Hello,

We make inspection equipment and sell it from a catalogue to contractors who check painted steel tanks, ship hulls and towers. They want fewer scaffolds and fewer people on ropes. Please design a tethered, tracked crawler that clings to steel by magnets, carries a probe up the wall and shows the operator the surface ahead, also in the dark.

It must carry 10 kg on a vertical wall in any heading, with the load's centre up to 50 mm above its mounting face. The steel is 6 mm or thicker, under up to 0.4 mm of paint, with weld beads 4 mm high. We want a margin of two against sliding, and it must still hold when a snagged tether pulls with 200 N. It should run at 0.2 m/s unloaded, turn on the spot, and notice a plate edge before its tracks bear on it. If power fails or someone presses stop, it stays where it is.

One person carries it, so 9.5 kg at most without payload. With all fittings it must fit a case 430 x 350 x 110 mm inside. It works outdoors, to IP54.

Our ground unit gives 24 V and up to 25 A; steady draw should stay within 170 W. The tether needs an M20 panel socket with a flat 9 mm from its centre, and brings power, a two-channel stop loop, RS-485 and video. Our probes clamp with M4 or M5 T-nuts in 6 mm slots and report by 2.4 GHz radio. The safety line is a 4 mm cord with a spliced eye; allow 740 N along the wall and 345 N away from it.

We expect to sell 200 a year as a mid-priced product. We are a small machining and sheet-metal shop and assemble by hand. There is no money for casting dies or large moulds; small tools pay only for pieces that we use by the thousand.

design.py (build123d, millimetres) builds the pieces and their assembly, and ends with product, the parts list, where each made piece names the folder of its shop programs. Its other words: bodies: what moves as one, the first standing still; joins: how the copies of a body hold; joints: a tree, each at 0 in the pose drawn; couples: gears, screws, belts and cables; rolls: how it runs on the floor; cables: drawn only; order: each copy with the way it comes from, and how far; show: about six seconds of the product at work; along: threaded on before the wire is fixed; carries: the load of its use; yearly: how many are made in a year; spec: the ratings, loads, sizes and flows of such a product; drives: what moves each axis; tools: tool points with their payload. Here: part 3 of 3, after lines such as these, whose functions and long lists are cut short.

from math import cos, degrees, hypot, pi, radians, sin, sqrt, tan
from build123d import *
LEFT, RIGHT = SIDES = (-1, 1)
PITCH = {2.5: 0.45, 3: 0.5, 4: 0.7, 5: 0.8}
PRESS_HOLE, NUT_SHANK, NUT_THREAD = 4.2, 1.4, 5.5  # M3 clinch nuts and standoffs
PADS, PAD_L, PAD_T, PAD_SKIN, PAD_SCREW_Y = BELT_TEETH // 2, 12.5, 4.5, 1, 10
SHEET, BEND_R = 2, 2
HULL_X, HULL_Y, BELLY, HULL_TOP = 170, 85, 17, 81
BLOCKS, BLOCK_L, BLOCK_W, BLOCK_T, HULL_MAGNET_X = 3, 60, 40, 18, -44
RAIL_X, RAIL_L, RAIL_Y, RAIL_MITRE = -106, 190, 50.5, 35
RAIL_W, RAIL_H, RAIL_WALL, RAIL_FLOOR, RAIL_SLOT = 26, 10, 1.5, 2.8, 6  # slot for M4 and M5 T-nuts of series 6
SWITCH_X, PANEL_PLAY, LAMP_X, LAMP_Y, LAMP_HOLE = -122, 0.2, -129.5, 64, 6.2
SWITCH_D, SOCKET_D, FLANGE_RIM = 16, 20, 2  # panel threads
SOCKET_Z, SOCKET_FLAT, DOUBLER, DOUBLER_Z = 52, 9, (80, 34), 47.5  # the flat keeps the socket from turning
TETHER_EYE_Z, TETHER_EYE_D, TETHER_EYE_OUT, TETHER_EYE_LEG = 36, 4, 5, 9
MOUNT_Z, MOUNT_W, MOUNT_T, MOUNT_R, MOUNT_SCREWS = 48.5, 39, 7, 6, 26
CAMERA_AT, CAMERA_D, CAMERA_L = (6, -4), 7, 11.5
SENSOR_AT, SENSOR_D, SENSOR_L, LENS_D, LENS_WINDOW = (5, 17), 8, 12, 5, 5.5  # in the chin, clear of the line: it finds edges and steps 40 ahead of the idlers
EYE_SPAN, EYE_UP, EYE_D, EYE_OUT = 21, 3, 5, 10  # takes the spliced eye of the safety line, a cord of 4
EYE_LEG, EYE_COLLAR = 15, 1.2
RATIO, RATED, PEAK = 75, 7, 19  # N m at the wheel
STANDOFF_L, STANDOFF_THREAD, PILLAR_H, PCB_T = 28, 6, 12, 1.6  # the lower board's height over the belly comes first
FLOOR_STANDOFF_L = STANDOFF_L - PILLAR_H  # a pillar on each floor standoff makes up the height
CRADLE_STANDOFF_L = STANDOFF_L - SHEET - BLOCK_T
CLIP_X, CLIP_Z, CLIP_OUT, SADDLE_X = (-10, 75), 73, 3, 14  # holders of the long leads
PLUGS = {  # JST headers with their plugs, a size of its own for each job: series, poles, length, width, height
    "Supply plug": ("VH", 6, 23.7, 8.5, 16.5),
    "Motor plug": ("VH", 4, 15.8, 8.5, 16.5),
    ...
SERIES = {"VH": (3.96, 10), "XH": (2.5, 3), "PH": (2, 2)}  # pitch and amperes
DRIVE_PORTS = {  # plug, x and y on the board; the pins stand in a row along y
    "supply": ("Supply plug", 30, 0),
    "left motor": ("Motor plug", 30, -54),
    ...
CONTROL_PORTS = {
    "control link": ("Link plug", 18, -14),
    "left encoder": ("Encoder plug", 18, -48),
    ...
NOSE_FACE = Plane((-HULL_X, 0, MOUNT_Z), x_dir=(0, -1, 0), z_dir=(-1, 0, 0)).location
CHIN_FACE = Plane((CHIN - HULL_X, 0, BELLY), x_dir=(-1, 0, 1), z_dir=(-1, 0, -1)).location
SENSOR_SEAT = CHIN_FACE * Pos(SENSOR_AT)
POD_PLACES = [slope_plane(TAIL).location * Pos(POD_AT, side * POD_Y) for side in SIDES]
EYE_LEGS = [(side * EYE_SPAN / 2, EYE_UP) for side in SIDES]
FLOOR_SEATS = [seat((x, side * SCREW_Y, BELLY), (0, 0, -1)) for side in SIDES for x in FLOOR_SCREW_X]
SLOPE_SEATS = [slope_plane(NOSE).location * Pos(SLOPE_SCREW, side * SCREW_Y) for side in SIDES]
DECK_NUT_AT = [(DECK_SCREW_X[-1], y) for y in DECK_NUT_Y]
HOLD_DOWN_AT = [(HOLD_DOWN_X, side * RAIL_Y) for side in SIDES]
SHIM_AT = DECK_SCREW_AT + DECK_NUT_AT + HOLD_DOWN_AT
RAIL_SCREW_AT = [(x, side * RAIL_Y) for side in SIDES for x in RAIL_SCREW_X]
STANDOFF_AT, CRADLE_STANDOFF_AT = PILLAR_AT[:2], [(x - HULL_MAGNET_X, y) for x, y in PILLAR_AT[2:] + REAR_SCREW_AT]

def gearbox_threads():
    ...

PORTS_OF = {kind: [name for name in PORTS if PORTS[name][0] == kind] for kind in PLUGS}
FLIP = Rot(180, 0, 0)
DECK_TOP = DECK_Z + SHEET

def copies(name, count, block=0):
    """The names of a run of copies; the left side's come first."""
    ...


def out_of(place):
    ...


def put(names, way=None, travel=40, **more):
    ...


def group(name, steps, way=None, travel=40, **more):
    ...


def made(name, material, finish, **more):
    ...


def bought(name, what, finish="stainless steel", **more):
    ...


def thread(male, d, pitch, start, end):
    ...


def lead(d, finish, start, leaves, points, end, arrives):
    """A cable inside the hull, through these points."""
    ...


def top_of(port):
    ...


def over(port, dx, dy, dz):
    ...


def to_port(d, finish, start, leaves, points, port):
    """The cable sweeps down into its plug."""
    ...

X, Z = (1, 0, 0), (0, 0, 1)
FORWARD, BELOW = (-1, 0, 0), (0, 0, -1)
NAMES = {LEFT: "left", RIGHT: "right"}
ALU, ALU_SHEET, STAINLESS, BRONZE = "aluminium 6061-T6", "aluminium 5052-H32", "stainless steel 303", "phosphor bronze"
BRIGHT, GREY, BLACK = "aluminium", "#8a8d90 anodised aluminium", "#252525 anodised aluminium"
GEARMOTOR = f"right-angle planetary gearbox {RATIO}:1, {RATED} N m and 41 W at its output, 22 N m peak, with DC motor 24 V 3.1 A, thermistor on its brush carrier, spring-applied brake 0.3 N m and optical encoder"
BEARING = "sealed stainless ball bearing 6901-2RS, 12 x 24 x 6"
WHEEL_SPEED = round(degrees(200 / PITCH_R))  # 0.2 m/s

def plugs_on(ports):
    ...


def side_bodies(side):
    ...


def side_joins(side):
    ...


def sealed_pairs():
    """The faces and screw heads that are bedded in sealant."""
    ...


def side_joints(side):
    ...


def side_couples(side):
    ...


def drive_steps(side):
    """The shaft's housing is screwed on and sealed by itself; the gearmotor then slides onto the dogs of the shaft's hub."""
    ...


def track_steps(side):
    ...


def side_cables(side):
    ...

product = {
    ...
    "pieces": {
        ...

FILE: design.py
        **made("Pad yoke", "steel DC01", "zinc steel"), **made("Pad", "rubber NBR", "black rubber"), **made("Pad sleeve", "stainless steel 304", "stainless steel"), **made("Magnet cradle", ALU, BRIGHT),
        **bought("Belt", "timing belt 300L, slit to 40, polyurethane with 0.8 backing, steel cords for 1700 N and two cord-free lanes of 7.5, punched", "#e2e2de plastic", material="TPU", grams=165),
        **bought("Magnet", "block magnet NdFeB N42 37 x 10 x 2 with two holes, two poles of 18.5 x 10, nickel-plated", "nickel", grams=5.1),
        # The outer blocks are magnetised through their thickness, one up and one down, and the middle one across its width
        **bought("Hull magnet", "block magnet NdFeB N50M 60 x 40 x 18, nickel-plated", "nickel", grams=324),
        **bought("Fuse holder", "fuse clip for a MINI blade fuse, two spring contacts in a holder, 20 A", "black plastic", grams=1.5), **bought("Motor fuse", "MINI blade fuse 10 A 32 V", "red plastic", grams=0.6),
        **bought("Gearbox", GEARMOTOR, "steel", grams=290, threads=[thread(False, 4, 0.7, p.position, (p * Pos(0, 0, -10)).position) for p in gearbox_threads()]),
        **bought("Gearbox output", GEARMOTOR, "steel", grams=55), **bought("Motor stator", GEARMOTOR, "zinc steel", grams=220), **bought("Motor rotor", GEARMOTOR, "copper", grams=110),
        **bought("Brake", GEARMOTOR, "blackened steel", grams=75), **bought("Encoder", GEARMOTOR, "black plastic", grams=15),
        **bought("Inner ring", BEARING, material="stainless steel 420", grams=4), **bought("Outer ring", BEARING, material="stainless steel 420", grams=7),
        **bought("Shaft seal", "shaft seal DIN 3760 15x22x5", "black rubber", material="rubber NBR", grams=2),
        **bought("Panel seal", "O-ring 16x1.2", "black rubber", material="rubber NBR", grams=0.1), **bought("Socket seal", "O-ring 20x1.2", "black rubber", material="rubber NBR", grams=0.1),
        **bought("Grommet", "grommet 1.5 x 4 x 2", "black rubber", material="rubber EPDM", grams=0.1),
        **bought("Seam sealant", "bead of non-setting sealant", "grey rubber", grams=1.5), **bought("Joint sealant", "dab of non-setting sealant", "grey rubber", grams=0.03),
        **bought("Deck shim", "shim ring DIN 988 3x6x1", grams=0.2), **bought("Bolt seal", "bonded sealing washer M4, 7 x 1", grams=0.2),
        **bought("Cable clip", "self-adhesive cable clip for 2 mm", "white plastic", material="PA6", grams=0.2), **bought("Wire saddle", "self-adhesive wire saddle 15 x 23", "white plastic", material="PA6", grams=1.2),
        **{name: {"bought": "blind self-clinching nut M3", "finish": "stainless steel", "grams": 0.8, "threads": [thread(False, 3, 0.5, (0, 0, -NUT_SHANK), (0, 0, NUT_THREAD - NUT_SHANK))]}
           for name in ("Rail nut", "Rear deck nut", "Front deck nut")},
        **bought("Circlip", "circlip DIN 471 12x1", material="stainless spring steel 301", grams=0.5, flexible=True),
        **bought("Wheel key", "key DIN 6885 A 4x4x28", grams=3.4), **bought("Coupling key", "key DIN 6885 A 4x4x12, C45+C", "steel", material="steel C45", grams=1.4),
        **{name: {"bought": f"blind self-clinching standoff M3x{length}", "finish": "stainless steel", "grams": grams, "threads": [thread(False, 3, 0.5, (0, 0, length), (0, 0, length - STANDOFF_THREAD))]}
           for name, length, grams in (("Standoff", FLOOR_STANDOFF_L, 1.3), ("Cradle standoff", CRADLE_STANDOFF_L, 0.5))},
        **{name: {"bought": f"hexagon spacer M3x{PILLAR_H}, male and female", "finish": "nickel", "material": "brass C360", "grams": 2.4,
                  "threads": [thread(True, 3, 0.5, (0, 0, 0), (0, 0, -STANDOFF_THREAD)), thread(False, 3, 0.5, (0, 0, PILLAR_H), (0, 0, PILLAR_H - STANDOFF_THREAD))]}
           for name in ("Lower pillar", "Pillar")},
        **bought("Safety eye", "U-bolt M5 A4-80 with collars, 21 between centres", material="stainless steel 316", grams=14,
                 threads=[thread(True, EYE_D, PITCH[EYE_D], (x, 0, -EYE_LEG), (x, 0, 2 - MOUNT_T)) for x, _ in EYE_LEGS]),
        **bought("Tether eye", "U-bolt M4 A4-80 with collars, 21 between centres", material="stainless steel 316", grams=6,
                 threads=[thread(True, TETHER_EYE_D, PITCH[TETHER_EYE_D], (x, 0, -TETHER_EYE_LEG), (x, 0, -SHEET)) for x, _ in EYE_LEGS]),
        **bought("Camera", "micro video camera 7 mm, fore-oblique 30 deg, field of 70 x 55 deg, 5 V 0.5 W, sealed", BLACK, grams=3),
        **bought("Range sensor", "time-of-flight range sensor 8 mm, narrow beam, 5 V 0.1 W, sealed", "black glass", grams=3),
        **bought("Antenna", "ceramic patch antenna 2.4 GHz 15 x 15 with lead", "white ceramic", grams=5),
        **bought("Radio", "radio module 2.4 GHz, two antennas, 5 V 1 W", "nickel", grams=4),
        **bought("Switch", "latching push switch 16 mm, two poles, 24 V 2 A, IP65", "black plastic", grams=12, threads=[thread(True, 16, 1, (0, 0, 0), (0, 0, -12))]),
        **bought("Tether socket", "panel socket M20 with a flat, 24 V, 2 poles of 25 A and 8 of 2 A, screw locking, IP67", "nickel", grams=34, threads=[thread(True, SOCKET_D, 1, (0, 0, 0), (0, 0, -8))]),
        **bought("Status lamp", "LED indicator 5 V in a chrome bezel M6, IP65", "chrome", grams=3, threads=[thread(True, 6, 0.5, (0, 0, 0), (0, 0, -7))]),
        **bought("Panel nut", "panel nut M16x1", "nickel", grams=3, threads=[thread(False, 16, 1, (0, 0, 0), (0, 0, 3))]),

        **bought("Socket nut", "panel nut M20x1", "nickel", grams=4, threads=[thread(False, SOCKET_D, 1, (0, 0, 0), (0, 0, 3))]),
        **bought("Lamp nut", "panel nut M6x0.5", "nickel", grams=0.5, threads=[thread(False, 6, 0.5, (0, 0, 0), (0, 0, 2))]),
        **{name: {"bought": f"JST {series} header with plug, {poles} poles of {SERIES[series][1]} A", "finish": "white plastic", "grams": round(length * width * height / 800, 1)}
           for name, (series, poles, length, width, height) in PLUGS.items() if PORTS_OF[name]},
        **bought("Light plug", "JST PH surface-mount header with plug, 2 poles, 2 A", "white plastic", grams=0.4),
        **{name: {"bought": what, "finish": "blackened steel" if name in ("Flange screw", "Bezel screw") else "stainless steel"} for name, what in {
            "Floor screw": "ISO10642 M3x8", "Cover screw": "ISO7380 M3x8", "Rail screw": "ISO7380 M3x8", "Board screw": "ISO7380 M3x6", "Pad screw": "ISO7380 M2.5x5",
            "Chin screw": "ISO7380 M3x10", "Deck screw": "ISO7380 M3x10", "Front deck screw": "ISO7380 M3x10", "Rear deck screw": "ISO7380 M3x8", "Antenna screw": "ISO7380 M3x10",
            "Flange screw": "ISO10642 M3x8", "Bulkhead screw": "ISO10642 M3x16", "Tension screw": "ISO4762 M4x30", "End screw": "ISO10642 M4x12",
            "Plate screw": "ISO10642 M4x20", "Guide screw": "ISO10642 M4x16", "Camera mount screw": "ISO10642 M5x16",
            "Bezel screw": "ISO7380 M2.5x16", "Post screw": "ISO7380 M4x20", "Frame screw": "ISO4762 M4x20", "Drive bolt": "ISO4762 M4x55", "Set screw": "ISO4026 M4x5",
            "Housing screw": "ISO4762 M3x16", "Shoe screw": "ISO7380 M3x12", "Eye nut": "ISO7040 M5", "Tether eye nut": "ISO4032 M4", "Dowel": "ISO2338 4x10",
            "Cradle screw": "ISO10642 M3x8", "Axle clamp screw": "ISO4026 M4x10"}.items()},
    },
    "bodies": {"hull": ["Floor-1"], **side_bodies(LEFT), **side_bodies(RIGHT)},
    "joins": [
        *side_joins(LEFT), *side_joins(RIGHT), ["Camera-1", "Camera mount-1", "glue"], ["Range sensor-1", "Floor-1", "glue"],
        *[[name, "Magnet cradle-1", "glue"] for name in copies("Hull magnet", BLOCKS)],
        *[join for n in (1, 2) for join in ([f"Fuse holder-{n}", "Drive board-1", "solder"], [f"Motor fuse-{n}", f"Fuse holder-{n}", "clamp"])],
        ["Socket doubler-1", "Tail cover-1", "glue"], ["Wire saddle-1", "Floor-1", "glue"], ["Radio-1", "Control board-1", "solder"],
        *[[name, sheet, "press"] for kind, at, sheet in (("Standoff", STANDOFF_AT, "Floor-1"), ("Cradle standoff", CRADLE_STANDOFF_AT, "Magnet cradle-1"), ("Rail nut", RAIL_SCREW_AT, "Deck-1"),
                                                         ("Rear deck nut", DECK_NUT_AT, "Tail cover-1"), ("Front deck nut", HOLD_DOWN_AT, "Nose cover-1"))
          for name in copies(kind, len(at))],
        *[[name, board, "solder"] for ports, board in ((DRIVE_PORTS, "Drive board-1"), (CONTROL_PORTS, "Control board-1")) for name in plugs_on(ports)],
        *[[*pair, "glue"] for pair in sealed_pairs()],
        *[[f"Magnet-{k + 1}", f"{other}-{k + 1}", "glue"] for k in range(2 * PADS) for other in ("Pad yoke", "Pad")],
    ],
    "joints": side_joints(LEFT) + side_joints(RIGHT),
    "couples": side_couples(LEFT) + side_couples(RIGHT),
    # Each gearmotor gives 41.37 W at its output: 7 N m at 56 rpm and 3.1 A, from a winding of 1.3 ohm through gearing of 70%; running light it reaches 67 rpm, 0.21 m/s
    # The bridges limit it to 8.5 A, 19 N m; the controller lowers that as the winding passes 100 C, and stops and brakes at 120
    # The winding turns, so the controller takes its temperature as that of the thermistor on the brush carrier plus the rise from the current that the bridge reports
    # With 10 kg on a wall and 1 N m of drag, a straight climb takes 3.7 N m a side, and a slow skid turn 9.7 on paint at friction 0.7, 15 on bare steel at 1, 18.7 with 200 N of tether too
    "drives": [{"joint": f"{NAMES[side]} drive", "by": [f"Motor stator-{n}", f"Motor rotor-{n}"], "rated": RATED, "peak": PEAK, "speed": WHEEL_SPEED, "brake": True} for n, side in enumerate(SIDES, 1)],
    # It rolls on the pads, not on the pulleys, and steers by running its tracks at different speeds
    # Against tipping, 10 kg with its centre 50 above the rails asks 17.5 N m, and 24.7 with 200 N of tether. The hull magnet alone, with slack belts, holds 50 nose up,
    # 32 sideways and 26 nose down; with the pads 71, 54 and 54, and across a weld of 4 still at least 40, 38 and 30. Here it stands on the floor by its weight
    "rolls": {"along": [-1, 0, 0], "wheels": [[f"{NAMES[side]} drive", f"Drive pulley-{n}"] for n, side in enumerate(SIDES, 1)]},
    "tools": [{"on": "Rail-1", "at": [RAIL_X + RAIL_L / 2, 0, DECK_TOP + RAIL_H], "payload_kg": 10}],
    # Rails:  24 V 25 A from the ground unit, which limits the current, makes up the tether's drop, and has a shunt for what the motors return downhill. The robot takes 7 A rated
    #         and 17.75 A at peak, by the tether socket (25 A), the supply leads (3 x 0.75 mm2 each) and three 10 A contacts of the supply plug for each pole.
    #         Motor rail, 24 V, 6.2 A rated and 17 A at peak: through two stop switches in series, each a pair of 50 A MOSFETs, then a 10 A blade fuse for each bridge.
    #         Brake rail, 24 V 0.4 A: from the inlet through a 0.75 A resettable fuse and two stop switches of its own, so that nothing the motors return can hold the brakes open.
    #         Link, 24 V 0.35 A: from the inlet through a 0.75 A resettable fuse, for the lights and the control board's 5 V 1 A converter.
    #         Camera, lights and control stay on after a stop; with a motor fuse blown the brakes can still be opened, and the crawler lowered on its line.
    # Stop:   two channels, through both poles of the console's stop button (stop loop) and of the deck switch, with 0.1 A resettable fuses in feed and return.
    #         One breaks a plus and opens the first switch of both rails, the other a minus and opens the second; either cuts the motors and closes the brakes.
    #         The controller reads the brake rail and the link between the motor switches, and won't start again while one is shorted or a channel bridged.
    #         No relay or Hall sensor is used, as the hull magnet's stray field would bias it.
    # Motors: 3.1 A rated, 8.5 A peak; an H-bridge each on the drive board, by the motor leads (2 x 1.3 mm2).
    # Brakes: 24 V 0.2 A; a low-side switch each on the drive board, by the brake leads, which share the motors' plugs.
    # Encoders, camera, range sensor and status lamps: 5 V, each by its own lead to the control board, which carries the radio. The motors' thermistors share the encoders' leads.
    # Lights: 24 V 0.06 A each, switched on the control board. Video and RS-485 leave by the tether data lead; a TVS array at its plug guards the RS-485 pair.
    "cables": [
        *side_cables(LEFT), *side_cables(RIGHT),
        *[lead(3.6, colour, (HULL_X - 14, 3 * side, SOCKET_Z - 3), FORWARD, [(110, 2.5 * side, 50), (45, 2.5 * side, 53), (SADDLE_X, 2.5 * side, 62), over("supply", 12, 5 * side, 9)], over("supply", 0, 6 * side, 0), BELOW)
          for colour, side in (("black rubber", LEFT), ("red rubber", RIGHT))],
        to_port(3, "yellow rubber", (HULL_X - 14, 3, SOCKET_Z + 3), FORWARD, [(110, 3, 57), (SADDLE_X, 4, 68), (-4, 13, 72), over("stop loop", 2, -1, 11)], "stop loop"),
        to_port(3, "blue rubber", (HULL_X - 14, -3, SOCKET_Z + 3), FORWARD, [(110, -3, 57), (SADDLE_X, -2, 69), (-10, 0, 77), over("tether data", 11, -4, 10)], "tether data"),
        to_port(3, "yellow rubber", (SWITCH_X, 0, HULL_TOP - 22), BELOW, [(-116, 9, 48), (-104, 23, 56), (-82, 26, 71), (-46, 27, 73), over("switch", 0, 1, 10)], "switch"),
        to_port(1.5, "grey rubber", top_of("drive link"), Z, [over("drive link", 0, 0, 15), over("control link", 7, 0, 7)], "control link"),
        to_port(2, "black rubber", (NOSE_FACE * Pos(CAMERA_AT)).position, X, [(-150, -7, 44.5), (-112, -14, 54), over("camera", -8, 0, 7)], "camera"),
        to_port(1.5, "black rubber", (SENSOR_SEAT * Pos(0, 0, -2 * SHEET - SENSOR_L)).position, out_of(SENSOR_SEAT * FLIP), [(-135, 15, 39), (-108, 9, 42), (-98, 8, 60), over("sensor", -7, 0, 6)], "sensor"),
    ],
    # Screws in frames, wheels and pads, the tension screws, all set screws, the pillars and the tether eye's nuts go in with medium thread locker
    # The hull magnet's blocks are pressed into their cradle and bonded in a jig; from then on bench and tools are non-magnetic
    "order": [
        put("Floor-1"), put(copies("Standoff", len(STANDOFF_AT)), BELOW), put(copies("Lower pillar", len(STANDOFF_AT)), Z), put("Range sensor-1", out_of(SENSOR_SEAT * FLIP)),
        put(["Left wall-1", "Right wall-1"], Z), put(copies("Floor screw", len(FLOOR_SEATS)), BELOW),
        *group("hull magnet", [put("Magnet cradle-1"), put(copies("Cradle standoff", 4), BELOW), *[put(f"Hull magnet-{n}", BELOW) for n in (1, 3, 2)]], Z, 70), put(copies("Cradle screw", 4), BELOW),
        put("Bulkhead-1", Z, 60), put(copies("Bulkhead screw", 2), (0, LEFT, 0)), put(copies("Bulkhead screw", 2, 1), (0, RIGHT, 0)),
        put(copies("Seam sealant", 2), in_place="poured"), put(copies("Cable clip", 2), (0, RIGHT, 0)), put(copies("Cable clip", 2, 1), (0, LEFT, 0)),
        *group("nose", [put("Nose cover-1"), put("Panel seal-1", Z), put(["Switch-1", *copies("Status lamp", 2)], Z), put(["Panel nut-1", *copies("Lamp nut", 2), *copies("Front deck nut", 2)], BELOW, 80)], path=[[-14, 0, 0], [0, 0, 80]]),
        put(copies("Cover screw", 2), out_of(SLOPE_SEATS[0])), put(copies("Cover screw", 2, 1), FORWARD), put(copies("Chin screw", 2), out_of(CHIN_FACE)),
        *[step for n in (1, 2) for step in (
            *group(f"light board {n}", [put(f"Light board-{n}"), put(f"Light plug-{n}", X)], FORWARD),
            *group(f"bezel {n}", [put(f"Light bezel-{n}"), put(f"Light window-{n}", X)], FORWARD))],
        put(copies("Bezel screw", 4), FORWARD),
        *group("camera", [put("Camera mount-1"), put("Camera-1", X), put("Safety eye-1", FORWARD), put(copies("Eye nut", 2), X)], FORWARD),
        put(copies("Camera mount screw", 4), FORWARD),
        *drive_steps(LEFT), *drive_steps(RIGHT), put("Wire saddle-1", Z, 70),
        *group("tail", [put("Tail cover-1"), put(copies("Rear deck nut", 3), BELOW, 80), put("Socket doubler-1", FORWARD, 180),
                        put("Socket seal-1", X), put("Tether socket-1", X), put("Socket nut-1", FORWARD, 180),
                        put("Tether eye-1", X), put(copies("Tether eye nut", 2), FORWARD, 180), put(copies("Grommet", 2), out_of(POD_PLACES[0])),
                        *[step for n in (1, 2) for step in group(f"antenna {n}", [put(f"Antenna housing-{n}"), put(f"Antenna-{n}", out_of(POD_PLACES[0] * FLIP))], out_of(POD_PLACES[0]))],
                        put(copies("Antenna screw", 4), out_of(POD_PLACES[0] * FLIP), 90)], X, 190),
        put(copies("Cover screw", 4, 1), X),
        *group("drive board", [put("Drive board-1"), put(plugs_on(DRIVE_PORTS) + copies("Fuse holder", 2), Z)], Z, 70), put(copies("Pillar", 4) + copies("Board screw", 2, 2), Z, 70),
        *group("control board", [put("Control board-1"), put([*plugs_on(CONTROL_PORTS), "Radio-1"], Z)], Z, 50), put(copies("Board screw", 4), Z), put(copies("Motor fuse", 2), Z),
        *track_steps(LEFT), *track_steps(RIGHT),
        put(copies("Joint sealant", 2), in_place="poured"), put("Deck gasket-1", Z), put(copies("Deck shim", len(SHIM_AT)), Z),
        *group("deck", [put("Deck-1"), put(copies("Rail nut", 6), BELOW), put(copies("Rail", 2), Z), put(copies("Rail screw", 6), Z)], Z),
        put(copies("Deck screw", 8) + copies("Rear deck screw", 3) + copies("Front deck screw", 2), Z),
    ],
    "show": [{"light": True, "seconds": 0.5}, {"move": {"roll": 300}, "seconds": 2}, {"move": {"roll": 360}, "seconds": 1.5}, {"move": {"roll": 0}, "seconds": 2.5}],
    "carries": [{"on": copies("Rail", 2), "newtons": 100}],
    "spec": {"size": [None, 310, 99], "grams": 7500, "volts": 24, "watts": 170, "ip": 54,
             "loads": [{"on": "Safety eye-1", "newtons": 740, "way": [-1, 0, 0]}, {"on": "Safety eye-1", "newtons": 345, "way": [0, 0, 1]}, {"on": "Tether eye-1", "newtons": 200, "way": [1, 0, 0]},
                       *[{"joint": f"{name} drive", "newton_metres": PEAK} for name in NAMES.values()]]},
}
